**Background**

A public training authority equips college robotics workshops with jointed arms and small walking machines, which students build and rebuild each term. It needs a brushless serial bus servo motor with two U brackets, each of which joins it to one link of a robot. It buys by tender, 1,000 a year. The colleges do their own repairs with ordinary hand tools.

**Goals**

- Torque at stall: 260 kg·cm (25.5 N·m) for at least 1 s. Working torque: 8.5 N·m.
- Carry 20 kg at the swinging bracket's mounting face, anywhere in its travel.
- Turn at 20 rpm or more unloaded.
- Swing at least 100° to each side of straight with both brackets on, and turn endlessly with them off.
- Know its output angle over the whole turn as soon as it is switched on.
- Play at the output, measured against the case: 0.5° at most.
- Fix to links by M3 screws. The case itself must also take M3 screws, front and back.
- Let a technician change the electronics without opening the drive.

**Constraints**

- Supply: 24 V DC, from feeds that give 5 A a joint. The robot's own emergency stop cuts this supply.
- Control: half-duplex RS485. The lead ends in a keyed four-way plug of 3 mm pitch: 1 A, 2 B, 3 24 V, 4 ground.
- Size with the joint straight: within 125 mm between the links' mounting faces, 55 mm wide and 85 mm along the output axis, screw heads included, free lead left out.
- Mass with brackets: 900 g at most.
- Use: indoors, dry, 5 to 40 °C, with some workshop dust.
- Price: a middle-priced product. Strength and repair count for more than the lowest bid, but not at any price.

The designer's answer:

**1. What the joint has to bear**

Stall sets the strength: 25.5 N·m. With the swinging web 41 mm from the axis, that is 25.5 / 0.041 = 622 N at the web. The 20 kg load asks 20 × 9.81 × 0.041 = 8.0 N·m, just inside the working torque of 8.5 N·m. So the web stays as close to the axis as the case and the lead allow.

**2. Motor beside the output**

A motor in line with the output would be the simplest layout. But the output bearings and last wheel reach 37 mm behind the front face. A 30 mm motor and a 1.5 mm floor make 68.5 mm, and horn, idler, brackets and heads add 23 mm. That is 92 mm against the 85 allowed.

The motor therefore lies beside the output shaft, parallel to it. The case is 84 × 46 × 54 mm.

**3. Five spur stages**

The motor is a bought 28 × 30 mm brushless unit: 11,600 rpm, 20 mN·m/A, 2.8 ohm. Five spur meshes give 512:1, so the output turns at 11,600 / 512 = 22.7 rpm before friction.

The board limits the current to 4.2 A, which gives 84 mN·m. Through the gears that is 43 N·m without losses, so stall torque needs 59 % efficiency. Five meshes at 95 % would give 77 %. A single-start worm would save stages and hold a load unpowered, but at about 40 % it gives only 20 N·m even at 5 A.

**4. Teeth that survive a stall**

- The last mesh has module 0.8, 12:44 teeth and an 11 mm face. Its tooth force is 25.5 / 0.0176 = 1.45 kN.
- Its contact stress is about 190 × 2.5 × √(1,449 / (11 × 9.6) × 1.27) = 2,000 MPa at stall, and 1,150 at working torque. That calls for case-hardened steel, 16MnCr5, which bears about 1,500 lastingly and 2,400 briefly. The pinion's tooth roots see about 3.5 × 1,449 / (11 × 0.8) = 580 MPa at stall, and bear about 860.
- Twelve teeth would be undercut without a profile shift of (17 − 12) / 17 = 0.29. Pinions get +0.3 and wheels −0.3, which keeps centre distances standard.
- Each compound gear is a solid pinion shaft with a broached wheel pressed on its shortened teeth. The teeth carry the torque, not the press fit.

**5. Bearings sized from the last mesh**

- The output shaft runs in two 6902 ball bearings. The rear one takes 1.1 kN at stall: 1.0 from the teeth and 0.1 from the bracket. It bears 2.25 kN at rest.
- The fourth gear's lower bush takes up to 1.3 kN, or 1,300 / (5 × 5) = 52 MPa. PTFE-lined wrapped bushes bear 140.
- A 3 mm journal there would see about 1,100 MPa in bending, so this gear has 5 mm journals. The other three have 3 mm.
- Shims between milled faces set 0.2 mm of end play.

**6. A case in three layers**

With two halves, the board and the gears would share one opening. A middle case with a deck keeps them apart: gears under the front cover, board and motor leads under the rear one.

All three are milled from 7075-T6. At 1,000 a year a casting die has little to pay it back, and the bearing and bush seats would need milling anyway. M3 × 20 screws fit both covers.

**7. A bracket held at both ends**

A single arm on the horn would be twisted by the 622 N acting 34 mm behind it: 3 × 21,150 / (36 × 1.9²) = 490 MPa of shear. So the swing bracket is a U, and its rear leg rides on a free idler.

- Both brackets are 1.9 mm 304 sheet, laser-cut and folded; the swing bracket's is quarter-hard. Just beyond its screws, the front leg sees at most 25,500 / (1.9 × 36² / 6) = 62 MPa in bending at stall.
- The idler's bearing slides on its boss, 1.5 mm in and 0.4 mm out. This lets the bracket slip over the idler's pilot and takes up its bending tolerance.
- The horn, of 420 stainless, is pressed on a spline of eight round flutes. Their flanks see about 110 MPa over 4.4 mm of full engagement.
- The fixed bracket's holes for the case are 3.1 mm. Holes of 3.4 would let the case twist 0.2 / 19 rad = 0.6° on its screws; these allow 0.15°.

**8. Angle, power and lead**

- A magnet in the shaft's inner end faces an absolute encoder on the board, so gear play stays out of the reading. Its holder is brass, which doesn't draw the field away.
- The board carries the controller, a three-phase bridge, an RS485 transceiver and a 5 A fuse. Above 27 V it brakes by shorting the winding, so a falling load can't pump up the supply.
- The lead has two 2.2 mm power wires and two 1.5 mm bus wires. It leaves through a squeezed rubber outlet, runs under a hook on the back and ends its fixed run in a screwed clip. The rear leg passes 9 mm behind the case to leave it room.

**Making**

- Covers and middle case: milled, black anodised.
- Pinions and wheels: turned, hobbed, case-hardened, ground; the wheels and the motor pinion are also broached.
- Output shaft: turned, spline milled, wheel hobbed, hardened, journals ground.
- Horn, hub cap, idler, magnet holder: turned; the horn's splined hole is broached.
- Brackets: laser-cut and folded. The webs' screw holes and the fixed bracket's case holes are drilled after folding.
- Cable outlet: moulded NBR.
- Control board: FR4 with four copper layers, etched and reflowed.
- Bought: motor, ball bearings, bushes, shims, dowels, magnet, screws, idler washer, connectors, wires, lead clip.

**Assembly**

1. Press dowels and bushes into the middle case. Screw in the motor with its pinion bonded on.
2. Lay the lower shims, seat the output shaft, then drop in the fourth, first, third and second gears.
3. Add the upper shims, grease the teeth and close the front cover, with its bushes and bearing pressed in.
4. Press on the horn, backing the shaft through the open bay.
5. Plug the lead into the board. Fit board and outlet together, connect the motor, close the rear cover.
6. Lay the lead under the hook and clip it.
7. Fit idler, swing bracket, hub cap and fixed bracket.

For a board change, the brackets come off and the lead is unclipped before the rear cover opens. The gears stay closed.

**Check against the brief**

- Stall torque, 25.5 N·m for 1 s: to be tested. It needs 59 % efficiency; the drive cuts out after 2 s. If the gears do reach 77 %, 4.2 A gives 33 N·m, more than the stresses above assume, so the current limit has to be set lower on test.
- Working torque, 8.5 N·m: to be tested for heat. Even at 60 % efficiency it takes 1.4 A, or 1.4² × 2.8 = 5.5 W in the winding.
- 20 kg at the web: to be tested with the working torque. It asks 8.0 of 8.5 N·m with its centre right at the web; 8.5 / 196 = 43 mm, so a centre more than 2 mm beyond the web asks too much.
- Speed: to be tested; 22.7 rpm before friction.
- Travel: met, 120° each way. The link screws' heads still clear the case by at least 0.6 mm there. Endless without brackets: met.
- Angle at switch-on: met.
- Play: to be tested; estimated at 0.36°.
- M3 fixing: met, with four holes in each web and six threads in each case face. Plates need openings for the horn, label pad, idler boss, hook, lead and clip.
- Electronics changed without opening the drive: met.
- Repair with ordinary hand tools: met for the board, which is held by screws and plugs alone. Open for the gears, as the horn is pressed on.
- Supply: met, 4.2 A. A safe stop when it is cut: missed, as a loaded joint sinks. Bus and plug: met.
- Size: met, 112 × 46 × 77.2 mm.
- Mass: to be weighed. The specification's 800 g is a rough figure; the pieces' volumes add up to about 870 g, close to the limit. The thicker fixed bracket below leaves 14 g for the board's components, relay and resistors, which aren't drawn; if they weigh more, the case has to be milled lighter.
- Dust and temperature: to be tested. The case has no seals.
- Price: not costed.

**What I accept**

- There is no brake, so a loaded joint sinks when the emergency stop cuts the supply. That can hurt a student, so before release the board still needs a relay that closes the winding over resistors whenever the supply or the drive cuts out, to let the load down slowly. The resistors' values, and whether both fit between the sockets and the motor leads, still have to be worked out.
- There is no inner stop. The controller holds the limit, and the link screws meet the case 1 to 2° beyond it. Whether screws, case and gears stand that blow has to be worked out before release; if they don't, the swing bracket needs a buffer.
- The front cover can't be parted from the output shaft without pulling off the pressed horn, so gear repairs need a puller. A puller plate for the horn's M3 threads and a sleeve to back the shaft still have to be designed and supplied with the servos; whether a bench vice then presses the horn back on has to be tried, and if it doesn't, the horn's fit has to be eased.
- The swing bracket's 3.4 mm holes rely on friction. At stall each of the eight screws must hold 25.5 / 0.0135 / 8 = 236 N, so their tightening torque has to be proven. At a friction of 0.15 that asks 1.57 kN of tension, and an M3 of the common class 4.8 is proof to only 1.56, so class 8.8 has to be specified.
- At stall with the joint straight, the fixed web sees 622 × 0.112 = 70 N·m. Its link screws then pull about 70 / 0.038 / 2 = 920 N each, against 25.5 / 0.027 / 2 = 470 N on the swing web. Scaled from the 330 MPa estimated there, that makes about 640 MPa, and its annealed 304 would yield. Before release it has to be changed to 2.5 mm quarter-hard sheet, which would see about 640 × (1.9 / 2.5)² = 370 MPa and add some 16 g, to about 886 g without the board's components, relay and resistors. It needs a load test, and a trial of its folds.
- The swing web sees an estimated 330 MPa at stall, in a spot at the edge of a link screw's head. Annealed 304 yields from about 210 MPa, so the swing bracket is of quarter-hard 304, which yields at about 500. It needs a load test too, and a trial must show that it folds at a 2 mm radius without cracks.

The model doesn't have the relay and its resistors yet, nor the fixed bracket's thicker, harder sheet, nor the puller plate and sleeve, nor the strength class of the swing bracket's screws.

design.py (build123d, millimetres) builds the pieces and their assembly, and ends with product, the parts list, where each made piece names the folder of its shop programs. Its other words: bodies: what moves as one, the first standing still; joins: how the copies of a body hold; joints: a tree, each at 0 in the pose drawn; couples: gears, screws, belts and cables; cables: drawn only; order: each copy with the way it comes from, and how far; show: about six seconds of the product at work; stands: false if it is held, hung or bolted down; mounted: what a wall, door or bench holds; carries: the load of its use; yearly: how many are made in a year; spec: the ratings, loads, sizes and flows of such a product; aside: pushed off its place meanwhile; drives: what moves each axis; tools: tool points with their payload; tolerances: datums, sizes and fits that matter, by piece. Part 1 of 2:

FILE: design.py
"""Brushless serial bus servo, 24 V, 260 kg cm, with a swing bracket and a fixed bracket.

The servo's own frame: the output axis is z, the front face is z = 0, and x runs along the case toward the motor.
"""

import math
from collections import namedtuple

from build123d import *


def polar(radius, angle, origin=(0, 0)):
    return (origin[0] + radius * math.cos(math.radians(angle)), origin[1] + radius * math.sin(math.radians(angle)))


# ---------------------------------------------------------------- Screws and holes
PITCH = {2: 0.4, 3: 0.5}
CLEARANCE = {2: 2.2, 3: 3.4}
RUN_OUT = 1  # drilled on below a thread or a reamed hole
DRILL_ANGLE = 118
LEAD_IN = 0.3  # chamfer at the mouth of a seat and at the end of a shaft
HOLE_CHAMFER = 0.2
COUNTERBORE_D = 6
HARD_PRESS, PRESS, LIGHT_PRESS = 0.03, 0.02, 0.01  # on the diameter: bushes and the horn's spline; stubs and dowels; bearing rings
SLIDING, SLIP = 0.01, 0.03  # on the diameter: bearing rings that go on by hand; locating and running fits
BUSH_BAND, RING_BAND = "H7", "JS6"  # of press seats, on the size as drawn: ISO 3547 bushes; outer rings of bearings
BOND_GAP = 0.04  # on the diameter, for retaining compound
REAMING_STOCK = 0.2
PAN_HEADS = {2: (4, 1.6), 3: (5.6, 2.4)}  # ISO 7045, diameter and height
CAP_HEAD_D, CAP_HEAD_H, CAP_KEY = 5.5, 3, 2.5  # ISO 4762 M3
CASE_SCREW_L, PAN_SCREW_L, LONG_PAN_SCREW_L = 20, 6, 8

# ---------------------------------------------------------------- Case
GRID = 38  # M3 mounting holes, two rows of three
MARGIN = 4
CASE_L, CASE_W = 2 * GRID + 2 * MARGIN, GRID + 2 * MARGIN
CASE_R = 2.5
NEAR_X, FAR_X = -CASE_W / 2, CASE_L - CASE_W / 2
FRONT_SEAM_Z, REAR_SEAM_Z, BACK_Z = -16, -41, -54
FACE_CHAMFER, SEAM_CHAMFER = 0.5, 0.2
PAD_X, PAD_L, PAD_W, PAD_H, PAD_R = 19, 34.5, 30, 1, 3
ROW_Y = GRID / 2
MOUNT_HOLES = [(-ROW_Y + k * GRID, side * ROW_Y) for k in range(3) for side in (1, -1)]
MOUNT_THREAD = 7
SCREW_OFFSET = 6.5  # of a case screw from its mounting hole
CASE_SCREWS = [(x, side * y) for x, y in ((-ROW_Y, ROW_Y - SCREW_OFFSET), (ROW_Y - SCREW_OFFSET, ROW_Y), (ROW_Y + GRID - SCREW_OFFSET, ROW_Y)) for side in (1, -1)]
COUNTERBORE_DEPTH = 3.1
FRONT_THREAD, REAR_THREAD = 8, 11  # in the middle case
FRONT_DOWELS = [(-ROW_Y + SCREW_OFFSET, ROW_Y), (ROW_Y + GRID - 2 * SCREW_OFFSET, -ROW_Y)]
REAR_DOWELS = [(-ROW_Y + SCREW_OFFSET, -ROW_Y), (ROW_Y + GRID, ROW_Y - SCREW_OFFSET)]  # the far one stands in the end wall, clear of the motor's chamber
DOWEL_D, DOWEL_L = 3, 8  # ISO 8734
DOWEL_DEPTH = 4.5

# ---------------------------------------------------------------- Gear train, 512:1
Mesh = namedtuple("Mesh", "module pinion wheel bearing")  # bearing: the direction from the wheel's axis to the pinion's
MESHES = [Mesh(0.4, 14, 46, 130), Mesh(0.4, 13, 48, -84), Mesh(0.5, 12, 46, -2), Mesh(0.7, 12, 36, 45), Mesh(0.8, 12, 44, -14)]
PRESSURE_ANGLE = 20
SHIFT = 0.3  # profile shift: plus on pinions, minus on wheels
THINNING = 0.016  # of each tooth; with the journals' play, the backlash adds up to 0.36 degrees at the horn
RATIO = math.prod(m.wheel / m.pinion for m in MESHES)
AXES = [(0, 0)]  # motor, four compound gears, output
for mesh in reversed(MESHES):
    AXES.insert(0, polar(mesh.module * (mesh.pinion + mesh.wheel) / 2, mesh.bearing, AXES[0]))
MOTOR_XY, MAIN_AXIS = AXES[0], AXES[4]

DECK_Z, WELL_Z = -18, -30  # floors of the middle case
LOW_CEILING_Z, MID_CEILING_Z, HIGH_CEILING_Z, TOP_CEILING_Z = -11, -6.2, -4, -3.2  # steps inside the front cover
GEAR_GAP = 0.4  # round the tips of the teeth
DECK_X, DECK_L, DECK_W, ROOM_R = 10, 38, 31.2, 4  # the room between the wheels' pockets
SHAFT_ROOM_D, NECK_ROOM_D, TOP_ROOM_W = 29, 13, 10

# Each compound gear is a solid pinion shaft with a stub of shortened teeth, pressed into a broached wheel. Its two journals turn in bushes.
# It runs on a shim at each end, between milled faces of the case and the cover, which alone set its end play.
CompoundGear = namedtuple("CompoundGear", "journal floor ceiling wheel_z wheel_w teeth stub neck")  # teeth, stub: from and to
END_PLAY = 0.2  # of a gear and its shims, and behind the output shaft's floating bearing
SHIM_D, SHIM_T, SHIM_PLAY, SHIM_EDGE = {3: 6, 5: 10}, 0.5, 0.1, 0.1  # DIN 988


def compound_gear(journal, floor, ceiling, wheel_z, wheel_w, wheel_below=False, neck=0, low_neck_l=0, high_neck_l=0):
    """Teeth and stub fill the height between the shims, but for a plain neck that lets another wheel by."""
    low, high = floor + SHIM_T + low_neck_l, round(ceiling - SHIM_T - END_PLAY - high_neck_l, 3)
    step = wheel_z + wheel_w if wheel_below else wheel_z
    teeth, stub = ((step, high), (low, step)) if wheel_below else ((low, step), (step, high))
    return CompoundGear(journal, floor, ceiling, wheel_z, wheel_w, teeth, stub, neck)


GEARS = {
    1: compound_gear(journal=3, floor=DECK_Z, ceiling=TOP_CEILING_Z, wheel_z=-17, wheel_w=3, wheel_below=True),
    2: compound_gear(journal=3, floor=DECK_Z, ceiling=TOP_CEILING_Z, wheel_z=-7, wheel_w=2.5, neck=4.6, low_neck_l=6),
    3: compound_gear(journal=3, floor=DECK_Z, ceiling=MID_CEILING_Z, wheel_z=-11, wheel_w=3.5, neck=6.8, high_neck_l=0.6),
    4: compound_gear(journal=5, floor=WELL_Z, ceiling=MID_CEILING_Z, wheel_z=-17.5, wheel_w=6, neck=7.8, high_neck_l=4.6),
}
STUB_ADDENDUM, SPLINE_DEDENDUM = 0.7, 0.25  # of the stub and of the wheel's hole, from the pitch circle, in modules
WHEEL_MOUTH = 0.1  # by which the countersink of a wheel's hole is wider than the stub
GEAR_JOURNAL_D, JOURNAL_ROOT_R = {3: 2.99, 5: 4.99}, 0.2  # ground to f7, as the bushes ask
BUSH_D, BUSH_L = {3: 4.5, 5: 7}, {3: 3, 5: 5}  # ISO 3547; they bear 1.2 and 3.5 kN, and take 0.5 and 1.3 at stall
BUSH_SINK = 0.3  # a seat is so much deeper than its bush, whose length may be 0.25 over

# ---------------------------------------------------------------- Motor
MOTOR_D, MOTOR_L, MOTOR_Z = 28, 30, -22
MOTOR_CHAMBER_D = 28.4
MOTOR_PILOT_D, MOTOR_PILOT_H = 7, 2
MOTOR_SHAFT_D, MOTOR_SHAFT_L, MOTOR_FLAT = 2.5, 8.5, 0.3
MOTOR_SCREW_PITCH, MOTOR_THREAD, MOTOR_SCREW_Z = 19, 5.5, -20.5
MOTOR_SCREWS = [(MOTOR_XY[0], MOTOR_XY[1] + side * MOTOR_SCREW_PITCH / 2) for side in (1, -1)]
MOTOR_END_CAP, MOTOR_BORE, ROTOR_D = 6, 12.6, 12
MOTOR_PINION_W, MOTOR_PINION_MOUTH = 4, MOTOR_SHAFT_D + 2 * LEAD_IN
MOTOR_TAB_X, MOTOR_TAB_W, MOTOR_TAB_H = 14.2, 17, 3  # where the nine leads come out
MOTOR_FLOOR_Z = -52.5

# ---------------------------------------------------------------- Output shaft and encoder magnet
OUTPUT_BEARING = (15, 28, 7, 19.2)  # 6902: bore, outside, width, inner ring's outside; it bears 2.25 kN at rest, and takes 1.1 at stall
JOURNAL_D, SEAT_D, BEARING_W = OUTPUT_BEARING[:3]
RING_GAP = 0.2  # between a bearing's two rings, on the diameter
FRONT_JOURNAL_D, FRONT_SEAT_D = JOURNAL_D - SLIDING, SEAT_D - LIGHT_PRESS  # this bearing stays in the cover, and the horn clamps it to the collar
REAR_JOURNAL_D, REAR_SEAT_D = JOURNAL_D + LIGHT_PRESS, SEAT_D + SLIDING  # this one stays on the shaft, and floats in the case
LIP_D, LIP_T = 25.5, 1  # the shoulder behind an outer ring
FRONT_BEARING_Z, REAR_BEARING_Z = -LIP_T - BEARING_W, WELL_Z - BEARING_W
COLLAR_D, COLLAR_R = 17, 0.6
OUTPUT_GEAR_Z, OUTPUT_GEAR_W = -29, 11
RELIEF_W, RELIEF_DEPTH = 0.8, 0.25  # grinding relief at a shoulder
SPLINE_D, SPLINE_ROOT_D, SPLINE_TEETH, SPLINE_Z, SHAFT_END_Z = 11.8, 9.2, 8, -1.7, 4.4
FLUTE_D, FLUTE_END_R = 3.5, 0.38  # round flutes from an end mill, as the journal leaves a hob no run-out
FLUTE_CIRCLE = SPLINE_ROOT_D + FLUTE_D
SPLINE_LEAD, SPLINE_TIP_PLAY = 0.5, 0.1
SHAFT_THREAD = 6
HOLDER_SEAT_D, HOLDER_STEM_L, HOLDER_SEAT_L = 10, 4, 4.5  # the holder is bonded in, so that it doesn't swell the journal
HOLDER_D, HOLDER_H = 11.5, 1.2
MAGNET_D, MAGNET_H, GLUE_GAP = 6, 2.5, 0.1

# ---------------------------------------------------------------- Horn, idler and brackets
HORN_D, HORN_Z, HORN_GAP = 36, 5, 0.5
HORN_BOSS_D = 17.5  # bears on the inner ring
HORN_CIRCLE, HORN_HOLES = 27, 8
HUB_CIRCLE, HUB_HOLES = 13.5, 4
CAP_D, CAP_T = 17.7, 2.5
CAP_PILOT_D, CAP_PILOT_H = 9.1, 0.4
SPAN = 68  # over horn and idler, which leaves the lead 9 between the case and the rear leg
IDLER_Z = HORN_Z - SPAN
IDLER_D, IDLER_T, IDLER_PILOT_H, IDLER_LIP_D = 33, 6, 1, 14
IDLER_BEARING = (8, 16, 5, 10.6)  # 688
IDLER_BEARING_Z = IDLER_Z + IDLER_T - IDLER_BEARING[2]
BOSS_D, IDLER_SEAT_D = IDLER_BEARING[0] - SLIDING, IDLER_BEARING[1] - LIGHT_PRESS
IDLER_FLOAT_IN, IDLER_FLOAT_OUT = 1.5, 0.4  # its bearing slides on the boss: in, to let the swing bracket over its pilot, and out to whatever width that was bent
BOSS_SHOULDER_D, BOSS_SHOULDER_Z, BOSS_END_Z = 10.4, IDLER_Z + IDLER_T + IDLER_FLOAT_IN, IDLER_BEARING_Z - IDLER_FLOAT_OUT
WASHER_BORE, WASHER_D, WASHER_T = 3.2, 9, 0.8  # ISO 7093 M3
SHEET, BEND_R = 1.9, 2
SWING_REACH, BRACKET_BORE = 41, 18
SWING_ANGLE, SWING_LIMIT = 45.5, 120  # from straight; the web would meet the case at 123
FIXED_WEB_X, EAR_X, EAR_W = FAR_X + 10, FAR_X - 8.3, 8.5
EAR_R, EAR_TIP_R, NOTCH_R = 4, 1.2, 1.2
FIXED_SCREWS = MOUNT_HOLES[-2:]
FIXED_SCREW_HOLE = 3.1  # drilled after bending; close, so that the torque can't shift the case on the screws
FORK_PLAY = 0.2  # of the fixed bracket over the case, until its rear screws draw it shut
FIXED_SPAN = FORK_PLAY - BACK_Z
# The robot's links are bolted to the webs with ISO 7045 M3 screws, heads inside, which clear the case at the swing's limits.
WEB_HOLE_INSET = BEND_R + PAN_HEADS[3][0] / 2  # the heads lie hard by the bends, so that a stall doesn't dish the web
SWING_WEB_HOLES, FIXED_WEB_HOLES = (HORN_CIRCLE, SPAN - 2 * WEB_HOLE_INSET), (GRID, FIXED_SPAN - 2 * WEB_HOLE_INSET)  # pitches across and along a web

# ---------------------------------------------------------------- Electronics bay, board and lead
BAY_X, BAY_L, BAY_W, BAY_R = -15, 50, 29.6, 3.5
BAY_CEILING_Z, BAY_FLOOR_Z = -38, -52
LOBES, LOBE_W = [(-8.5, 8.5), (22.5, 38)], 42  # where the bay widens between the screws
END_WALL, ENTRY_L, ENTRY_W, ENTRY_R = 2, 5.8, 17, 2.5  # the room behind the cable outlet
BOARD_T, BOARD_X0, BOARD_X1, BOARD_GAP = 1.6, -9.5, 27.1, 0.5
BOARD_EAR_X = 29.5
BOARD_SCREWS = [(x, side * 17.6) for x in (-4.5, 26.3) for side in (1, -1)]
BOARD_THREAD = 5.2
BOARD_Z = REAR_SEAM_Z - BOARD_T
OUTLET_L, OUTLET_W, OUTLET_Z, OUTLET_R = 4.7, 17, -28, 0.6
NOTCH_W, NOTCH_Z, FLANGE_T = 13.4, -33, 1.5
NECK_SQUEEZE = 1.5  # of the outlet under the rear cover, 16 %
WIRE_GRIP = 0.14  # the share by which its holes are narrower than the wires
LEAD_Z, LEAD_PITCH = -38.5, 3
LEAD_WIRES = [("red", 1.5), ("orange", 1.5), ("red", 2.2), ("black", 2.2)]  # ways 1 to 4 of both plugs: RS485 A, RS485 B, 24 V, ground
LEAD_YS = [(1.5 - k) * LEAD_PITCH for k in range(4)]
LEAD_HOLES = [round(d * (1 - WIRE_GRIP), 1) for _, d in LEAD_WIRES]
LEAD_TWIST, LEAD_D = 28, 5.2
HOOK_FROM, HOOK_ANGLE = -115, 40  # a hook on the back holds the lead off the idler and under the swinging leg
HOOK_R, HOOK_WALL, HOOK_OUTER_R, HOOK_GAP, HOOK_ROOF = 17.3, 1.5, 22.2, 5.4, 1.2
CLIP_SCREW = (42, -ROW_Y)  # a clip beyond the leg's reach keeps the lead taut
CLIP_D, CLIP_W, CLIP_T, CLIP_REACH = 5, 8, 1, 8
BUS_SOCKET_X, BUS_SOCKET = 0, (9.9, 15.65, 4.4)  # Micro-Fit 3.0, four ways: mouth; length, width, height
BUS_PEGS, BUS_PEG_D = [(BUS_SOCKET_X + 4.65, side * 6.65) for side in (1, -1)], 2.4  # holes for its solder clips
BUS_PLUG, BUS_PLUG_IN = (14, 12.85, 4.4), 7
MOTOR_SOCKET_XY, MOTOR_SOCKET = (20.1, -2.6), (5.6, 12, 2)  # Pico-Lock 2.0, four ways; it opens toward the board's free edge
MOTOR_CHEEK = (2, 1.8)  # length and width of the locks before its mouth
MOTOR_PLUG, MOTOR_PLUG_IN, MOTOR_PITCH = (7, 8.2, 2), 3, 2
SENSOR_SOCKET_XY, SENSOR_SOCKET = (20.5, 9.3), (4.3, 8, 2.9)  # JST SH, six ways; its plug's way passes beside the bus socket
SENSOR_PLUG, SENSOR_PLUG_IN, SENSOR_PITCH = (5, 7, 2.9), 3, 1
MOTOR_SLACK, MOTOR_WIRE_R = 2, 3.5  # of the leads' loops behind their plugs; their tightest bend
SOCKET_WALL, PLUG_GRIP = 0.4, 0.04
MOTOR_WIRES = [("yellow", 1.1), ("green", 1.1), ("blue", 1.1)]  # U, V, W
SENSOR_WIRES = [(colour, 0.8) for colour in ("black", "red", "white", "grey", "brown", "violet")]  # ground, supply, Hall 1, 2, 3, the winding's thermistor

MIN_Z = (Align.CENTER, Align.CENTER, Align.MIN)
MAX_Z = (Align.CENTER, Align.CENTER, Align.MAX)


# ================================================================ Shared features
def turned(points):
    """The half section of a round piece, from (radius, z) corners."""
    with BuildSketch(Plane.XZ) as section:
        with BuildLine():
            Polyline(*points, close=True)
        make_face()
    return section.sketch


def drill_point(d):
    return d / 2 / math.tan(math.radians(DRILL_ANGLE / 2))


def tapped_hole(d, depth):
    """A blind thread from z = 0 downward, with its drilled run-out and point."""
    core, drilled = (d - PITCH[d]) / 2, depth + RUN_OUT
    with BuildPart() as hole:
        revolve(turned([(0, 0), (d / 2 + HOLE_CHAMFER, 0), (d / 2, -HOLE_CHAMFER), (d / 2, -depth), (core, -depth), (core, -drilled), (0, -drilled - drill_point(2 * core))]), Axis.Z)
    return hole.part


def reamed_hole(d, depth):
    """Reamed from z = 0 downward, with its drilled run-out and point."""
    core, drilled = (round(d) - REAMING_STOCK) / 2, depth + RUN_OUT
    with BuildPart() as hole:
        revolve(turned([(0, 0), (d / 2 + LEAD_IN, 0), (d / 2, -LEAD_IN), (d / 2, -depth), (core, -depth), (core, -drilled), (0, -drilled - drill_point(2 * core))]), Axis.Z)
    return hole.part


def seat(d, depth, lead=LEAD_IN):
    """A flat-bottomed bore from z = 0 downward, with a lead-in."""
    with BuildPart() as hole:
        revolve(turned([(0, 0), (d / 2 + lead, 0), (d / 2, -lead), (d / 2, -depth), (0, -depth)]), Axis.Z)
    return hole.part


def from_front(z, points):
    return Locations(*[Pos(x, y, z) for x, y in points])


def from_behind(z, points):
    return Locations(*[Pos(x, y, z) * Rot(180, 0, 0) for x, y in points])


def rim(part, z):
    """The outer edges of the face at that height."""
    return max((f for f in part.faces().filter_by(Plane.XY) if abs(f.center().Z - z) < 1e-6), key=lambda f: f.area).outer_wire().edges()


def span(x0, x1, width, radius, y=0):
    """A rounded rectangle from x0 to x1."""
    with BuildSketch() as sketch:
        with Locations(((x0 + x1) / 2, y)):
            RectangleRounded(x1 - x0, width, radius)
    return sketch.sketch


def joined(circles, *others):
    """One outline from (centre, diameter) circles and other sketches."""
    with BuildSketch() as sketch:
        for centre, d in circles:
            with Locations(centre):
                Circle(d / 2)
        for other in others:
            add(other)
    return sketch.sketch


def level(sketch, z):
    return sketch.moved(Pos(0, 0, z))


# ================================================================ Gears
def tip_d(module, teeth, shift):
    return module * (teeth + 2 + 2 * shift)


def root_d(module, teeth, shift):
    return module * (teeth - 2.5 + 2 * shift)


def wheel_tip_d(stage):
    return tip_d(MESHES[stage - 1].module, MESHES[stage - 1].wheel, -SHIFT)


def pinion_tip_d(stage):
    return tip_d(MESHES[stage - 1].module, MESHES[stage - 1].pinion, SHIFT)


def stub_d(gear):
    return round(MESHES[gear].module * (MESHES[gear].pinion + 2 * STUB_ADDENDUM), 2)


def spline_bore_d(gear):
    return round(MESHES[gear].module * (MESHES[gear].pinion - 2 * SPLINE_DEDENDUM), 1)


def shoulders(gear):
    """Heights of the two faces of a pinion that run on the shims."""
    return GEARS[gear].floor + SHIM_T, GEARS[gear].ceiling - SHIM_T - END_PLAY


def journal_l(gear):
    return SHIM_T + BUSH_L[GEARS[gear].journal]


def stub_on_top(gear):
    return GEARS[gear].stub > GEARS[gear].teeth


def half_tooth(module, teeth, shift, thinning, radius):
    """Half the angle that an involute tooth takes at that radius."""
    pressure = math.radians(PRESSURE_ANGLE)
    roll = math.acos(min(1, module * teeth / 2 * math.cos(pressure) / radius))
    at_pitch = (math.pi / 2 + 2 * shift * math.tan(pressure) - thinning / module) / teeth
    return math.degrees(at_pitch + math.tan(pressure) - pressure - math.tan(roll) + roll)


def toothed(module, teeth, shift, inner_d=None, outer_d=None, thinning=THINNING):
    """An involute outline with a tooth on +x, between the root and tip circles or two others."""
    inner, outer = (inner_d or root_d(module, teeth, shift)) / 2, (outer_d or tip_d(module, teeth, shift)) / 2
    start = max(inner, module * teeth / 2 * math.cos(math.radians(PRESSURE_ANGLE)))
    radii = [start + (outer - start) * f for f in (0, 0.12, 0.35, 0.65, 1)]
    flank = [(r, half_tooth(module, teeth, shift, thinning, r)) for r in radii]
    foot, step = flank[0][1], 360 / teeth
    with BuildLine() as tooth:
        for side in (-1, 1):
            ThreePointArc(*[polar(r, side * half) for r, half in flank[:3]])
            ThreePointArc(*[polar(r, side * half) for r, half in flank[2:]])
            if start > inner:
                Line(polar(inner, side * foot), polar(start, side * foot))
        ThreePointArc(*[polar(outer, side * flank[-1][1]) for side in (-1, 0, 1)])
        ThreePointArc(*[polar(inner, turn) for turn in (foot, step / 2, step - foot)])
    with BuildSketch() as outline:
        make_face([edge.rotate(Axis.Z, k * step) for k in range(teeth) for edge in tooth.edges()])
    return outline.sketch


def journal(gear):
    """A pinion's journal, standing on its shoulder at z = 0."""
    radius, length, root = GEAR_JOURNAL_D[GEARS[gear].journal] / 2, journal_l(gear), JOURNAL_ROOT_R
    with BuildPart() as part:
        with BuildSketch(Plane.XZ):
            with BuildLine():
                Polyline((radius, root), (radius, length - HOLE_CHAMFER), (radius - HOLE_CHAMFER, length), (0, length), (0, 0), (radius + root, 0))
                RadiusArc((radius + root, 0), (radius, root), root)
            make_face()
        revolve(axis=Axis.Z)
    return part.part


def pinion(gear):
    """The pinion shaft of a compound gear, at its height in the case: full teeth, the stub for its wheel, a plain neck and two journals."""
    size, mesh, (bottom, top) = GEARS[gear], MESHES[gear], shoulders(gear)
    low, high = min(*size.teeth, *size.stub), max(*size.teeth, *size.stub)
    root, end = size.stub if stub_on_top(gear) else size.stub[::-1]
    stub, beyond = stub_d(gear) / 2, pinion_tip_d(gear + 1)
    with BuildPart() as part:
        extrude(level(toothed(mesh.module, mesh.pinion, SHIFT), low), high - low, dir=(0, 0, 1))
        revolve(turned([(stub, root), (stub, end - math.copysign(LEAD_IN, end - root)), (stub - LEAD_IN, end), (beyond, end), (beyond, root)]), Axis.Z, mode=Mode.SUBTRACT)
        if size.neck:
            with Locations((0, 0, bottom)):
                Cylinder(size.neck / 2, top - bottom, align=MIN_Z)
        for side, z in ((from_front, top), (from_behind, bottom)):
            with side(z, [(0, 0)]):
                add(journal(gear))
    return part.part


def wheel_hole(gear):
    """Tight on the stub's ground tips; the flanks have room for the quench, which retaining compound fills."""
    return toothed(MESHES[gear].module, MESHES[gear].pinion, SHIFT, spline_bore_d(gear), stub_d(gear) - PRESS, THINNING - SLIP)


def countersink(mouth):
    """A 90 degree cone from z = 0 downward."""
    with BuildPart() as cone:
        Cone(0, mouth / 2, mouth / 2, align=MAX_Z)
    return cone.part


def wheel(gear):
    """The wheel of a compound gear, standing on z = 0, with a toothed hole that is countersunk where the stub goes in."""
    mesh, width = MESHES[gear - 1], GEARS[gear].wheel_w
    with BuildPart() as part:
        extrude(toothed(mesh.module, mesh.wheel, -SHIFT), width, dir=(0, 0, 1))
        extrude(wheel_hole(gear), width, dir=(0, 0, 1), mode=Mode.SUBTRACT)
        with from_behind(0, [(0, 0)]) if stub_on_top(gear) else from_front(width, [(0, 0)]):
            add(countersink(stub_d(gear) + WHEEL_MOUTH), mode=Mode.SUBTRACT)
    return part.part


def make_first_pinion():
    return pinion(1)


def make_first_wheel():
    return wheel(1)


def make_second_pinion():
    return pinion(2)


def make_second_wheel():
    return wheel(2)


def make_third_pinion():
    return pinion(3)


def make_third_wheel():
    return wheel(3)


def make_fourth_pinion():
    return pinion(4)


def make_fourth_wheel():
    return wheel(4)


def motor_shaft_end(play=0):
    """The section of the motor's shaft at its flat."""
    with BuildSketch() as section:
        Circle((MOTOR_SHAFT_D + play) / 2)
        with Locations(((MOTOR_SHAFT_D + play) / 2 - MOTOR_FLAT, 0)):
            Rectangle(MOTOR_SHAFT_D, MOTOR_SHAFT_D, align=(Align.MIN, Align.CENTER), mode=Mode.SUBTRACT)
    return section.sketch


def make_motor_pinion():
    """The shaft's flat drives it, and the flat's end stops it."""
    with BuildPart() as part:
        extrude(toothed(MESHES[0].module, MESHES[0].pinion, SHIFT), MOTOR_PINION_W, dir=(0, 0, 1))
        extrude(motor_shaft_end(BOND_GAP), MOTOR_PINION_W, dir=(0, 0, 1), mode=Mode.SUBTRACT)
        with from_behind(0, [(0, 0)]):
            add(countersink(MOTOR_PINION_MOUTH), mode=Mode.SUBTRACT)
    return part.part


def spline(outside, flute_d):
    """The section of the horn's spline, with a flute on +x."""
    with BuildSketch() as section:
        Circle(outside / 2)
        with PolarLocations(FLUTE_CIRCLE / 2, SPLINE_TEETH):
            Circle(flute_d / 2, mode=Mode.SUBTRACT)
    return section.sketch


def flute():
    """One flute of the shaft's spline from z = 0 downward, with its lead-in and rounded end."""
    with BuildPart() as room:
        add(seat(FLUTE_D, SHAFT_END_Z - SPLINE_Z, SPLINE_LEAD))
        fillet(room.edges().filter_by(GeomType.CIRCLE).sort_by(Axis.Z)[0], FLUTE_END_R)
    return room.part


def make_output_shaft():
    front, rear, relief, collar, c = FRONT_JOURNAL_D / 2, REAR_JOURNAL_D / 2, JOURNAL_D / 2 - RELIEF_DEPTH, COLLAR_D / 2, LEAD_IN
    with BuildPart() as shaft:
        revolve(turned([
            (0, REAR_BEARING_Z), (rear - c, REAR_BEARING_Z), (rear, REAR_BEARING_Z + c),
            (rear, WELL_Z - RELIEF_W), (relief, WELL_Z - RELIEF_W), (relief, WELL_Z), (collar, WELL_Z),
            (collar, FRONT_BEARING_Z), (relief, FRONT_BEARING_Z), (relief, FRONT_BEARING_Z + RELIEF_W), (front, FRONT_BEARING_Z + RELIEF_W),
            (front, SPLINE_Z - c), (front - c, SPLINE_Z), (SPLINE_D / 2, SPLINE_Z),
            (SPLINE_D / 2, SHAFT_END_Z - SPLINE_LEAD), (SPLINE_D / 2 - SPLINE_LEAD, SHAFT_END_Z), (0, SHAFT_END_Z)]), Axis.Z)
        extrude(level(toothed(MESHES[-1].module, MESHES[-1].wheel, -SHIFT), OUTPUT_GEAR_Z), OUTPUT_GEAR_W, dir=(0, 0, 1))
        fillet([e for e in shaft.edges(Select.NEW).filter_by(GeomType.CIRCLE) if abs(e.radius - collar) < 1e-6], COLLAR_R)
        with from_front(SHAFT_END_Z, [(0, 0)]):
            add(tapped_hole(3, SHAFT_THREAD), mode=Mode.SUBTRACT)
            with PolarLocations(FLUTE_CIRCLE / 2, SPLINE_TEETH):
                add(flute(), mode=Mode.SUBTRACT)
        with from_behind(REAR_BEARING_Z, [(0, 0)]):
            add(reamed_hole(HOLDER_SEAT_D, HOLDER_SEAT_L), mode=Mode.SUBTRACT)
    return shaft.part


def make_magnet_holder():
    """Brass, so that the steel shaft doesn't draw the field away from the encoder. Its shoulder is z = 0."""
    stem, cup, c = (HOLDER_SEAT_D - BOND_GAP) / 2, (MAGNET_D + GLUE_GAP) / 2, LEAD_IN
    with BuildPart() as holder:
        revolve(turned([
            (0, HOLDER_STEM_L), (stem - c, HOLDER_STEM_L), (stem, HOLDER_STEM_L - c), (stem, 0), (HOLDER_D / 2, 0),
            (HOLDER_D / 2, -HOLDER_H + c), (HOLDER_D / 2 - c, -HOLDER_H), (0, -HOLDER_H)]), Axis.Z)
        with from_behind(-HOLDER_H, [(0, 0)]):
            add(seat(2 * cup, MAGNET_H - HOLE_CHAMFER, HOLE_CHAMFER), mode=Mode.SUBTRACT)
    return holder.part


# ================================================================ Case
def case_outline():
    return span(NEAR_X, FAR_X, CASE_W, CASE_R)


def pad_outline():
    return span(PAD_X, PAD_X + PAD_L, PAD_W, PAD_R)


def wheel_room(stage):
    return AXES[stage], wheel_tip_d(stage) + 2 * GEAR_GAP


def gear_room():
    """Round all five wheels, on both sides of the front seam."""
    return joined([wheel_room(stage) for stage in range(1, 6)], span(DECK_X, DECK_X + DECK_L, DECK_W, ROOM_R))


def gear_well():
    return joined([wheel_room(5), (MAIN_AXIS, pinion_tip_d(5) + 2 * GEAR_GAP)])


def mid_room():
    """Round the third wheel, and what passes it on the way up."""
    return joined([(MAIN_AXIS, NECK_ROOM_D), wheel_room(3), wheel_room(2), (AXES[1], NECK_ROOM_D)])


def high_room():
    """Round the second wheel; its ceiling stays under the counterbore of the case screw beside it."""
    return joined([wheel_room(2), (AXES[1], NECK_ROOM_D)])


def top_room():
    """Round the upper shims of the first two gears."""
    with BuildSketch() as room:
        SlotCenterPoint((Vector(AXES[1]) + Vector(AXES[2])) / 2, AXES[2], TOP_ROOM_W)
    return room.sketch


def entry_room():
    return span(NEAR_X + END_WALL, NEAR_X + END_WALL + ENTRY_L, ENTRY_W, ENTRY_R)


def bay(lobes=()):
    """The electronics bay, open to the motor and to the lead's entry."""
    rooms = [span(BAY_X, BAY_X + BAY_L, BAY_W, BAY_R), span(NEAR_X + END_WALL, 0, ENTRY_W, ENTRY_R)]
    return joined([(MOTOR_XY, MOTOR_CHAMBER_D)], *rooms, *[span(x0, x1, LOBE_W, ENTRY_R) for x0, x1 in lobes])


def rear_bay():
    """With room for the board's ears and the motor's leads."""
    return bay(LOBES)


def bush_seat(gear):
    """Diameter and depth of the seats of a gear's two bushes."""
    return BUSH_D[GEARS[gear].journal], BUSH_L[GEARS[gear].journal] + BUSH_SINK


def hook_outline():
    """The lead's hook from behind."""
    with BuildSketch() as outline:
        with BuildLine():
            for radius in (HOOK_R, HOOK_OUTER_R):
                CenterArc((0, 0), radius, HOOK_FROM, HOOK_ANGLE)
            for angle in (HOOK_FROM, HOOK_FROM + HOOK_ANGLE):
                Line(polar(HOOK_R, angle), polar(HOOK_OUTER_R, angle))
        make_face()
        fillet(outline.vertices(), HOOK_WALL / 2)
    return outline.sketch


def make_front_cover():
    with BuildPart() as cover:
        extrude(case_outline(), FRONT_SEAM_Z, dir=(0, 0, 1))
        chamfer(rim(cover, 0), FACE_CHAMFER)
        chamfer(rim(cover, FRONT_SEAM_Z), SEAM_CHAMFER)
        extrude(pad_outline(), PAD_H, dir=(0, 0, 1))
        chamfer(rim(cover, PAD_H), FACE_CHAMFER)
        for room, ceiling in ((gear_room(), LOW_CEILING_Z), (mid_room(), MID_CEILING_Z), (high_room(), HIGH_CEILING_Z), (top_room(), TOP_CEILING_Z)):
            extrude(level(room, ceiling), FRONT_SEAM_Z - ceiling, dir=(0, 0, 1), mode=Mode.SUBTRACT)
        with from_front(FRONT_BEARING_Z, [(0, 0)]):
            Cylinder(SHAFT_ROOM_D / 2, FRONT_BEARING_Z - LOW_CEILING_Z, align=MAX_Z, mode=Mode.SUBTRACT)
        with from_behind(FRONT_BEARING_Z, [(0, 0)]):  # seat of the 6902 bearing
            add(seat(FRONT_SEAT_D, BEARING_W), mode=Mode.SUBTRACT)
        Hole(LIP_D / 2)
        for gear, size in GEARS.items():  # seats of the bushes
            with from_behind(size.ceiling, [AXES[gear]]):
                add(seat(*bush_seat(gear)), mode=Mode.SUBTRACT)
        with from_behind(FRONT_SEAM_Z, FRONT_DOWELS):
            add(reamed_hole(DOWEL_D + SLIP, DOWEL_DEPTH), mode=Mode.SUBTRACT)
        with from_front(0, CASE_SCREWS):
            Hole(CLEARANCE[3] / 2)
            add(seat(COUNTERBORE_D, COUNTERBORE_DEPTH, HOLE_CHAMFER), mode=Mode.SUBTRACT)
        with from_front(0, MOUNT_HOLES):
            add(tapped_hole(3, MOUNT_THREAD), mode=Mode.SUBTRACT)
    return cover.part


def make_middle_case():
    with BuildPart() as case:
        extrude(level(case_outline(), REAR_SEAM_Z), FRONT_SEAM_Z - REAR_SEAM_Z, dir=(0, 0, 1))
        chamfer(rim(case, FRONT_SEAM_Z) + rim(case, REAR_SEAM_Z), SEAM_CHAMFER)
        for room, floor in ((gear_room(), DECK_Z), (gear_well(), WELL_Z)):
            extrude(level(room, floor), FRONT_SEAM_Z - floor, dir=(0, 0, 1), mode=Mode.SUBTRACT)
        for room, ceiling in ((bay(), BAY_CEILING_Z), (entry_room(), NOTCH_Z), (joined([(MOTOR_XY, MOTOR_CHAMBER_D)]), MOTOR_Z)):
            extrude(level(room, ceiling), REAR_SEAM_Z - ceiling, dir=(0, 0, 1), mode=Mode.SUBTRACT)
        with Locations((NEAR_X + END_WALL, 0, NOTCH_Z)):  # notch for the cable outlet
            Box(2 * END_WALL + ENTRY_R, NOTCH_W, NOTCH_Z - REAR_SEAM_Z, align=MAX_Z, mode=Mode.SUBTRACT)
        with from_front(WELL_Z, [(0, 0)]):  # seat of the 6902 bearing
            add(seat(REAR_SEAT_D, BEARING_W + END_PLAY), mode=Mode.SUBTRACT)
            Hole(LIP_D / 2)
        for gear, size in GEARS.items():  # seats of the bushes
            with from_front(size.floor, [AXES[gear]]):
                add(seat(*bush_seat(gear)), mode=Mode.SUBTRACT)
        with from_behind(MOTOR_Z, [MOTOR_XY]):
            add(seat(MOTOR_PILOT_D, DECK_Z - MOTOR_Z), mode=Mode.SUBTRACT)
        with from_front(DECK_Z, MOTOR_SCREWS):
            CounterBoreHole(CLEARANCE[3] / 2, COUNTERBORE_D / 2, DECK_Z - MOTOR_SCREW_Z, DECK_Z - MOTOR_Z)
        for side, z, thread, dowels in ((from_front, FRONT_SEAM_Z, FRONT_THREAD, FRONT_DOWELS), (from_behind, REAR_SEAM_Z, REAR_THREAD, REAR_DOWELS)):
            with side(z, CASE_SCREWS):
                add(tapped_hole(3, thread), mode=Mode.SUBTRACT)
            with side(z, dowels):
                add(reamed_hole(DOWEL_D - PRESS, DOWEL_DEPTH), mode=Mode.SUBTRACT)
        with from_behind(REAR_SEAM_Z, BOARD_SCREWS):
            add(tapped_hole(2, BOARD_THREAD), mode=Mode.SUBTRACT)
    return case.part


def make_rear_cover():
    """Its back repeats the front's screws and mounting holes, and carries the idler's boss and the lead's hook"""
    shoulder_z, end_z, boss = BOSS_SHOULDER_Z, BOSS_END_Z, BOSS_D / 2
    with BuildPart() as cover:
        extrude(level(case_outline(), BACK_Z), REAR_SEAM_Z - BACK_Z, dir=(0, 0, 1))
        chamfer(rim(cover, BACK_Z), FACE_CHAMFER)
        chamfer(rim(cover, REAR_SEAM_Z), SEAM_CHAMFER)
        extrude(level(hook_outline(), BACK_Z), HOOK_GAP + HOOK_ROOF, dir=(0, 0, -1))
        with BuildSketch(Plane.XY.offset(BACK_Z)):
            Circle(CASE_W / 2)
            Circle(HOOK_R + HOOK_WALL, mode=Mode.SUBTRACT)
        extrude(amount=-HOOK_GAP, mode=Mode.SUBTRACT)
        revolve(turned([(0, BACK_Z), (BOSS_SHOULDER_D / 2, BACK_Z), (BOSS_SHOULDER_D / 2, shoulder_z), (boss, shoulder_z),
                        (boss, end_z + LEAD_IN), (boss - LEAD_IN, end_z), (0, end_z)]), Axis.Z)
        for room, floor in ((rear_bay(), BAY_FLOOR_Z), (joined([(MOTOR_XY, MOTOR_CHAMBER_D)]), MOTOR_FLOOR_Z)):
            extrude(level(room, floor), REAR_SEAM_Z - floor, dir=(0, 0, 1), mode=Mode.SUBTRACT)
        with from_behind(end_z, [(0, 0)]):  # M3 through the boss
            add(seat(3, BAY_FLOOR_Z - end_z, HOLE_CHAMFER), mode=Mode.SUBTRACT)
        with from_front(REAR_SEAM_Z, REAR_DOWELS):
            add(reamed_hole(DOWEL_D + SLIP, DOWEL_DEPTH), mode=Mode.SUBTRACT)
        with from_behind(BACK_Z, CASE_SCREWS):
            Hole(CLEARANCE[3] / 2)
            add(seat(COUNTERBORE_D, COUNTERBORE_DEPTH, HOLE_CHAMFER), mode=Mode.SUBTRACT)
        with from_behind(BACK_Z, [*MOUNT_HOLES, CLIP_SCREW]):
            add(tapped_hole(3, MOUNT_THREAD), mode=Mode.SUBTRACT)
    return cover.part


def make_cable_outlet():
    """A rubber block on the end wall, drawn unsqueezed. The rear cover presses its neck onto the wires; its flange behind the wall takes a pull on them."""
    inside_x = NEAR_X + END_WALL
    with BuildPart() as outlet:
        with BuildSketch(Plane.XY.offset(REAR_SEAM_Z)):
            with Locations((NEAR_X - OUTLET_L / 2, 0)):
                Rectangle(OUTLET_L, OUTLET_W)
            fillet(vertices().group_by(Axis.X)[0], OUTLET_R)
        extrude(amount=OUTLET_Z - REAR_SEAM_Z)
        with BuildSketch(Plane.XY.offset(REAR_SEAM_Z)):
            add(entry_room())
            with Locations((inside_x + FLANGE_T, 0)):
                Rectangle(ENTRY_L, ENTRY_W, align=(Align.MIN, Align.CENTER), mode=Mode.SUBTRACT)
            with Locations((NEAR_X, 0)):
                Rectangle(END_WALL + FLANGE_T, NOTCH_W, align=(Align.MIN, Align.CENTER))
        extrude(amount=NOTCH_Z - REAR_SEAM_Z + NECK_SQUEEZE)
        for y, d in zip(LEAD_YS, LEAD_HOLES):
            with Locations(Pos(NEAR_X, y, LEAD_Z) * Rot(0, 90, 0)):
                Hole(d / 2)
    return outlet.part


# ================================================================ Horn, idler and brackets
def horn_hole():
    """Broached for the shaft's spline, with a tooth in front of each hub screw"""
    return spline(SPLINE_D + SPLINE_TIP_PLAY, FLUTE_D + HARD_PRESS)


def make_horn():
    c = LEAD_IN
    with BuildPart() as horn:
        revolve(turned([(0, -LIP_T), (HORN_BOSS_D / 2, -LIP_T), (HORN_BOSS_D / 2, HORN_GAP), (HORN_D / 2 - c, HORN_GAP), (HORN_D / 2, HORN_GAP + c),
                        (HORN_D / 2, HORN_Z - c), (HORN_D / 2 - c, HORN_Z), (0, HORN_Z)]), Axis.Z)
        extrude(horn_hole(), HORN_Z, both=True, mode=Mode.SUBTRACT)
        with from_behind(-LIP_T, [(0, 0)]):
            add(countersink(SPLINE_ROOT_D + 2 * SPLINE_LEAD), mode=Mode.SUBTRACT)
        with PolarLocations(HORN_CIRCLE / 2, HORN_HOLES):
            Hole(3 / 2)
        with PolarLocations(HUB_CIRCLE / 2, HUB_HOLES):
            Hole(2 / 2)
    return horn.part


def make_hub_cap():
    """Closes the horn's splined hole, takes the centre screw and centres the swing bracket. It stands on z = 0."""
    with BuildPart() as cap:
        Cylinder(CAP_D / 2, CAP_T, align=MIN_Z)
        chamfer(cap.edges().filter_by(GeomType.CIRCLE), LEAD_IN)
        Cylinder(CAP_PILOT_D / 2, CAP_PILOT_H, align=MAX_Z)
        Hole(CLEARANCE[3] / 2)
        with PolarLocations(HUB_CIRCLE / 2, HUB_HOLES):
            Hole(CLEARANCE[2] / 2)
    return cap.part


def make_idler():
    """The free horn at the back; z = 0 takes the swing bracket, which its pilot centres"""
    with BuildPart() as idler:
        Cylinder(IDLER_D / 2, IDLER_T, align=MIN_Z)
        chamfer(idler.edges().filter_by(GeomType.CIRCLE), LEAD_IN)
        Cylinder(CAP_D / 2, IDLER_PILOT_H, align=MAX_Z)
        chamfer(idler.edges().sort_by(Axis.Z)[0], LEAD_IN)
        Hole(IDLER_LIP_D / 2)
        with from_front(IDLER_T, [(0, 0)]):  # seat of the 688 bearing
            add(seat(IDLER_SEAT_D, IDLER_BEARING[2]), mode=Mode.SUBTRACT)
        with PolarLocations(HORN_CIRCLE / 2, HORN_HOLES):
            Hole(3 / 2)
    return idler.part


def channel(web_x, tip_x, inside):
    """The side view of a U of sheet: the web's outside, the legs' ends and the width between the legs."""
    way = math.copysign(1, web_x - tip_x)
    with BuildSketch(Plane.XZ) as side:
        for less, radius, mode in ((0, BEND_R + SHEET, Mode.ADD), (SHEET, BEND_R, Mode.SUBTRACT)):
            with BuildSketch(mode=mode) as block:
                with Locations(((web_x - way * less + tip_x) / 2, 0)):
                    Rectangle(abs(web_x - tip_x) - less, inside + 2 * (SHEET - less))
                fillet(block.vertices().group_by(Axis.X)[-1 if way > 0 else 0], radius)
    return side.sketch


def horn_pattern():
    """The bore and the eight holes that go on a horn."""
    with BuildSketch() as pattern:
        Circle(BRACKET_BORE / 2)
        with PolarLocations(HORN_CIRCLE / 2, HORN_HOLES):
            Circle(CLEARANCE[3] / 2)
    return pattern.sketch


def web_pattern(across, along):
    """Four holes for a link of the robot, and a bore for its cables."""
    with BuildSketch() as pattern:
        Circle(BRACKET_BORE / 2)
        with GridLocations(across, along, 2, 2):
            Circle(CLEARANCE[3] / 2)
    return pattern.sketch


def fixed_leg(length):
    """A leg of the fixed bracket from above: two ears, and the sheet behind them."""
    with BuildSketch() as leg:
        with Locations((EAR_X, 0)):
            Rectangle(length, CASE_W, align=(Align.MIN, Align.CENTER))
            Rectangle(FAR_X - EAR_X, CASE_W - 2 * EAR_W, align=(Align.MIN, Align.CENTER), mode=Mode.SUBTRACT)
        tips, notch = leg.vertices().group_by(Axis.X)[:2]
        for corners, radius in (([v for v in tips if abs(v.Y) < ROW_Y], EAR_R), ([v for v in tips if abs(v.Y) > ROW_Y], EAR_TIP_R), (notch, NOTCH_R)):
            fillet([leg.vertices().sort_by_distance(v)[0] for v in corners], radius)
    return leg.sketch


def make_swing_bracket():
    """About the output axis, midway between its legs; the web lies toward -x."""
    with BuildPart() as bracket:
        extrude(channel(-SWING_REACH, HORN_D / 2, SPAN), HORN_D / 2, both=True)
        with BuildSketch():
            Circle(HORN_D / 2)
            Rectangle(SWING_REACH, HORN_D, align=(Align.MAX, Align.CENTER))
        extrude(amount=SPAN, both=True, mode=Mode.INTERSECT)
        extrude(horn_pattern(), SPAN, both=True, mode=Mode.SUBTRACT)
        with BuildSketch(Plane.YZ.offset(-SWING_REACH)):  # for the next link of the robot
            add(web_pattern(*SWING_WEB_HOLES))
        extrude(amount=SHEET, mode=Mode.SUBTRACT)
    return bracket.part


def make_fixed_bracket():
    """Midway between its legs; the web lies toward +x."""
    with BuildPart() as bracket:
        extrude(channel(FIXED_WEB_X, EAR_X, FIXED_SPAN), CASE_W / 2, both=True)
        extrude(fixed_leg(FIXED_WEB_X - EAR_X), FIXED_SPAN, both=True, mode=Mode.INTERSECT)
        with Locations(*FIXED_SCREWS):
            Hole(FIXED_SCREW_HOLE / 2)
        with BuildSketch(Plane.YZ.offset(FIXED_WEB_X)):  # for the link before
            add(web_pattern(*FIXED_WEB_HOLES))
        extrude(amount=-SHEET, mode=Mode.SUBTRACT)
    return bracket.part


# ================================================================ Board and connectors
def board_outline():
    width = LOBE_W - 2 * BOARD_GAP
    with BuildSketch() as outline:
        with Locations((BOARD_X0, 0)):
            Rectangle(BOARD_X1 - BOARD_X0, BAY_W - 2 * BOARD_GAP, align=(Align.MIN, Align.CENTER))
        with Locations((sum(LOBES[0]) / 2, 0)):
            Rectangle(LOBES[0][1] - LOBES[0][0] - 2 * BOARD_GAP, width)
        ear = width / 2 - (BAY_W / 2 - BOARD_GAP) + ENTRY_R
        with Locations(*[(LOBES[1][0] + BOARD_GAP, side * (width - ear) / 2) for side in (1, -1)]):
            Rectangle(BOARD_EAR_X - LOBES[1][0] - BOARD_GAP, ear, align=(Align.MIN, Align.CENTER))
        fillet([v for v in outline.vertices() if abs(v.Y) > width / 2 - BOARD_GAP], ENTRY_R - BOARD_GAP)
        fillet([v for v in outline.vertices() if abs(v.Y) < BAY_W / 2], BOARD_GAP)
    return outline.sketch


def make_control_board():
    with BuildPart() as board:
        extrude(board_outline(), BOARD_T, dir=(0, 0, 1))
        with Locations(*BOARD_SCREWS):
            Hole(CLEARANCE[2] / 2)
        with Locations(*BUS_PEGS):
            Hole(BUS_PEG_D / 2)
    return board.part


def plug_nose(socket, plug, play):
    """The section of a plug's nose; one corner is cut off as its key."""
    width, height = plug[1] - 2 * SOCKET_WALL + play, socket[2] - 2 * SOCKET_WALL + play
    with BuildSketch(Plane.YZ) as nose:
        Rectangle(width, height)
        chamfer(nose.vertices().group_by(Axis.X)[0].sort_by(Axis.Y)[0], height / 3)
    return nose.sketch


def socket_body(socket, plug, depth):
    """A side-entry socket about the middle of its mouth, which opens toward -x; contacts and latches are left out"""
    with BuildPart() as body:
        Box(*socket, align=(Align.MIN, Align.CENTER, Align.CENTER))
        extrude(plug_nose(socket, plug, 0), depth, dir=(1, 0, 0), mode=Mode.SUBTRACT)
    return body.part


def plug_body(socket, plug, depth):
    """Its plug, about the same point."""
    with BuildPart() as body:
        Box(plug[0] - depth, *plug[1:], align=(Align.MAX, Align.CENTER, Align.CENTER))
        extrude(plug_nose(socket, plug, PLUG_GRIP), depth, dir=(1, 0, 0))
    return body.part


def make_bus_socket():
    return socket_body(BUS_SOCKET, BUS_PLUG, BUS_PLUG_IN)


def make_bus_plug():
    return plug_body(BUS_SOCKET, BUS_PLUG, BUS_PLUG_IN)


def make_motor_socket():
    with BuildPart() as socket:
        add(socket_body(MOTOR_SOCKET, MOTOR_PLUG, MOTOR_PLUG_IN))
        with GridLocations(0, MOTOR_SOCKET[1] - MOTOR_CHEEK[1], 1, 2):
            Box(*MOTOR_CHEEK, MOTOR_SOCKET[2], align=(Align.MAX, Align.CENTER, Align.CENTER))
    return socket.part


def make_motor_plug():
    return plug_body(MOTOR_SOCKET, MOTOR_PLUG, MOTOR_PLUG_IN)


def make_sensor_socket():
    return socket_body(SENSOR_SOCKET, SENSOR_PLUG, SENSOR_PLUG_IN)


def make_sensor_plug():
    return plug_body(SENSOR_SOCKET, SENSOR_PLUG, SENSOR_PLUG_IN)

# ================================================================ Bought parts
def make_motor_stator():
    """Can, end caps and winding; the front face is z = 0."""
    with BuildPart() as stator:
        Cylinder(MOTOR_D / 2, MOTOR_L, align=MAX_Z)
        chamfer(stator.edges().filter_by(GeomType.CIRCLE), FACE_CHAMFER)
        Cylinder((MOTOR_PILOT_D - SLIP) / 2, MOTOR_PILOT_H, align=MIN_Z)
        chamfer(stator.edges().sort_by(Axis.Z)[-1], LEAD_IN)
        with Locations((0, 0, FACE_CHAMFER - MOTOR_L)):
            Box(MOTOR_TAB_X, MOTOR_TAB_W, MOTOR_TAB_H, align=(Align.MAX, Align.CENTER, Align.MIN))
        with Locations((0, 0, -MOTOR_L / 2)):
            Cylinder(MOTOR_BORE / 2, MOTOR_L - 2 * MOTOR_END_CAP, mode=Mode.SUBTRACT)
        Hole((MOTOR_SHAFT_D + SLIP) / 2)
        with Locations((0, MOTOR_SCREW_PITCH / 2), (0, -MOTOR_SCREW_PITCH / 2)):
            Hole(3 / 2, MOTOR_THREAD)
    return stator.part


def make_motor_rotor():
    with BuildPart() as rotor:
        with Locations((0, 0, MOTOR_SHAFT_L)):
            Cylinder(MOTOR_SHAFT_D / 2, MOTOR_SHAFT_L + MOTOR_L - FACE_CHAMFER, align=MAX_Z)
        chamfer(rotor.edges().filter_by(GeomType.CIRCLE), HOLE_CHAMFER)
        with Locations((MOTOR_SHAFT_D / 2 - MOTOR_FLAT, 0, MOTOR_SHAFT_L)):
            Box(MOTOR_SHAFT_D, MOTOR_SHAFT_D, MOTOR_PINION_W - LEAD_IN, align=(Align.MIN, Align.CENTER, Align.MAX), mode=Mode.SUBTRACT)
        with Locations((0, 0, -MOTOR_L / 2)):
            Cylinder(ROTOR_D / 2, MOTOR_L - 2 * MOTOR_END_CAP - END_PLAY)
    return rotor.part


def ring(bore, outside, width, edge=0.0):
    with BuildPart() as part:
        Cylinder(outside / 2, width, align=MIN_Z)
        if edge:
            chamfer(part.edges().filter_by(GeomType.CIRCLE), edge)
        if bore:
            Hole(bore / 2)
    return part.part


def inner_ring(bearing):
    return ring(bearing[0], bearing[3], bearing[2])


def outer_ring(bearing):
    """Balls and shields are drawn as part of it"""
    return ring(bearing[3] + RING_GAP, bearing[1], bearing[2], LEAD_IN)


def make_output_inner_ring():
    return inner_ring(OUTPUT_BEARING)


def make_output_outer_ring():
    return outer_ring(OUTPUT_BEARING)


def make_idler_inner_ring():
    return inner_ring(IDLER_BEARING)


def make_idler_outer_ring():
    return outer_ring(IDLER_BEARING)


def make_idler_washer():
    return ring(WASHER_BORE, WASHER_D, WASHER_T)


def make_magnet():
    return ring(0, MAGNET_D, MAGNET_H, HOLE_CHAMFER)


def make_dowel():
    return ring(0, DOWEL_D, DOWEL_L, LEAD_IN)


def shim_ring(size):
    with BuildPart() as shim:
        add(ring(size + SHIM_PLAY, SHIM_D[size], SHIM_T))
        chamfer(shim.edges().filter_by(GeomType.CIRCLE).group_by(SortBy.RADIUS)[0], SHIM_EDGE)
    return shim.part


def make_shim():
    return shim_ring(3)


def make_main_shim():
    return shim_ring(5)


def wrapped_bush(size):
    """Oversize outside as sold, with the bore that it has in its seat; the butt joint is left out"""
    return ring(GEAR_JOURNAL_D[size] + SLIP, BUSH_D[size] + HARD_PRESS, BUSH_L[size], HOLE_CHAMFER)


def make_bush():
    return wrapped_bush(3)


def make_main_bush():
    return wrapped_bush(5)


def make_lead_clip():
    """A P-clip as screwed shut, lying on z = 0; its screw is the z axis, and the lead runs along x on the -y side."""
    loop, middle = CLIP_D / 2 + CLIP_T, (-CLIP_REACH, CLIP_D / 2 + CLIP_T)
    with BuildPart() as clip:
        with BuildSketch(Plane.YZ):
            with Locations(middle):
                Circle(loop)
            with Locations((-CLIP_REACH, 0)):
                Rectangle(CLIP_REACH + CLIP_W / 2, 2 * CLIP_T, align=(Align.MIN, Align.MIN))
            with Locations(middle):
                Circle(CLIP_D / 2, mode=Mode.SUBTRACT)
        extrude(amount=CLIP_W / 2, both=True)
        fillet(clip.edges().filter_by(Axis.Z).group_by(Axis.Y)[-1], 0.4 * CLIP_W)
        Hole(CLEARANCE[3] / 2)
    return clip.part


def shank(d, length):
    with BuildPart() as part:
        Cylinder(d / 2, length, align=MAX_Z)
        chamfer(part.edges().sort_by(Axis.Z)[0], 0.12 * d)
    return part.part


def pan_screw(d, length):
    """ISO 7045, with its cross recess."""
    head, height = PAN_HEADS[d]
    with BuildPart() as screw:
        Cylinder(head / 2, height, align=MIN_Z)
        fillet(screw.edges().sort_by(Axis.Z)[-1], 0.5 * height)
        add(shank(d, length))
        with Locations(Pos(0, 0, height)):
            Cone(0.1 * d, 0.34 * d, 0.7 * height, align=MAX_Z, mode=Mode.SUBTRACT)
        for plane in (Plane.XZ, Plane.YZ):
            with BuildSketch(plane):
                Polygon((-0.15 * d, 0.3 * height), (0.15 * d, 0.3 * height), (0.32 * head, height), (-0.32 * head, height), align=None)
            extrude(amount=0.13 * d, both=True, mode=Mode.SUBTRACT)
    return screw.part


def make_pan_screw():
    return pan_screw(3, PAN_SCREW_L)


def make_long_pan_screw():
    return pan_screw(3, LONG_PAN_SCREW_L)


def make_small_pan_screw():
    return pan_screw(2, PAN_SCREW_L)


def make_case_screw():
    """ISO 4762 M3."""
    with BuildPart() as screw:
        Cylinder(CAP_HEAD_D / 2, CAP_HEAD_H, align=MIN_Z)
        chamfer(screw.edges().sort_by(Axis.Z)[-1], LEAD_IN)
        add(shank(3, CASE_SCREW_L))
        with BuildSketch(Plane.XY.offset(CAP_HEAD_H)):
            RegularPolygon(CAP_KEY / 2, 6, major_radius=False)
        extrude(amount=-0.6 * CAP_HEAD_H, mode=Mode.SUBTRACT)
        with Locations((0, 0, CAP_HEAD_H)):
            Cone(0.45 * CAP_KEY, 0.65 * CAP_KEY, LEAD_IN, align=MAX_Z, mode=Mode.SUBTRACT)
    return screw.part


SWING_FOOT = polar(HORN_D / 2, SWING_ANGLE - 90, polar(-SWING_REACH, SWING_ANGLE))
FIXED_FOOT = (FIXED_WEB_X, -CASE_W / 2)
SLOPE = math.degrees(math.atan2(FIXED_FOOT[1] - SWING_FOOT[1], FIXED_FOOT[0] - SWING_FOOT[0]))
AXIS_HEIGHT = -polar(FIXED_FOOT[1], 90 - SLOPE, polar(FIXED_FOOT[0], -SLOPE))[1]
POSE = Pos(0, 0, AXIS_HEIGHT) * Rot(90, 0, 0) * Rot(0, 0, -SLOPE)

TURNS = [SWING_ANGLE - 360 / HORN_HOLES]  # of each axis, so that every tooth stands in a gap
for mesh in reversed(MESHES):
    TURNS.insert(0, (mesh.bearing + 180 - (180 - (mesh.bearing - TURNS[0]) * mesh.wheel) / mesh.pinion) % 360)


def place(xy=(0, 0), z=0, turn=0, flip=False):
    return POSE * Pos(*xy, z) * Rot(0, 0, turn) * Rot(180 * flip, 0, 0)


def on_axis(axis, z):
    return place(AXES[axis], z, TURNS[axis])


def shim_levels(gear):
    return GEARS[gear].floor, shoulders(gear)[1]


def bush_levels(gear):
    return GEARS[gear].floor - bush_seat(gear)[1], GEARS[gear].ceiling + BUSH_SINK


def circle_of(diameter, count):
    return [polar(diameter / 2, TURNS[-1] + k * 360 / count) for k in range(count)]


def at(x, y, z):
    return [round(v, 3) for v in (POSE * Pos(x, y, z)).position]


def way(x, y, z):
    return [round(v, 5) for v in ((POSE * Pos(x, y, z)).position - POSE.position).normalized()]


# ================================================================ Wiring
BUS_Z, MOTOR_SOCKET_Z, SENSOR_SOCKET_Z = [BOARD_Z - socket[2] / 2 for socket in (BUS_SOCKET, MOTOR_SOCKET, SENSOR_SOCKET)]
TAB_X, TAB_Z = MOTOR_XY[0] - MOTOR_TAB_X, MOTOR_Z - MOTOR_L + MOTOR_TAB_H / 2
PLUG_ON_FLOOR = Pos(6, 82, BUS_PLUG[2] / 2) * Rot(0, 180, 0)
LEAD_ARCHES = [(-32.1, 2.2, -42), (-31.9, -0.2, -40.6), (-32.1, -2.7, -39.8), (-32.7, -5.9, -40.7)]  # where each wire turns down from the outlet, at a radius of three diameters
LEAD_ROUTE = [(-32.5, -9.2, -48.2), (-29.3, -12.7, -52.8), (-24.1, -15, -56.5),  # down the end wall and over its edge
              *[(*polar(HOOK_R + HOOK_WALL + LEAD_D / 2, HOOK_FROM + share * HOOK_ANGLE), BACK_Z - HOOK_GAP / 2) for share in (0, 0.5, 1)], (20, -15.8, -56.8),  # under the hook
              *[(CLIP_SCREW[0] + share * CLIP_W, CLIP_SCREW[1] + CLIP_REACH, BACK_Z - CLIP_T - CLIP_D / 2) for share in (-0.6, 0, 0.6)],  # through the clip
              (54, -12, -61), (57.5, -15.5, -70), (53, -21, -79)]
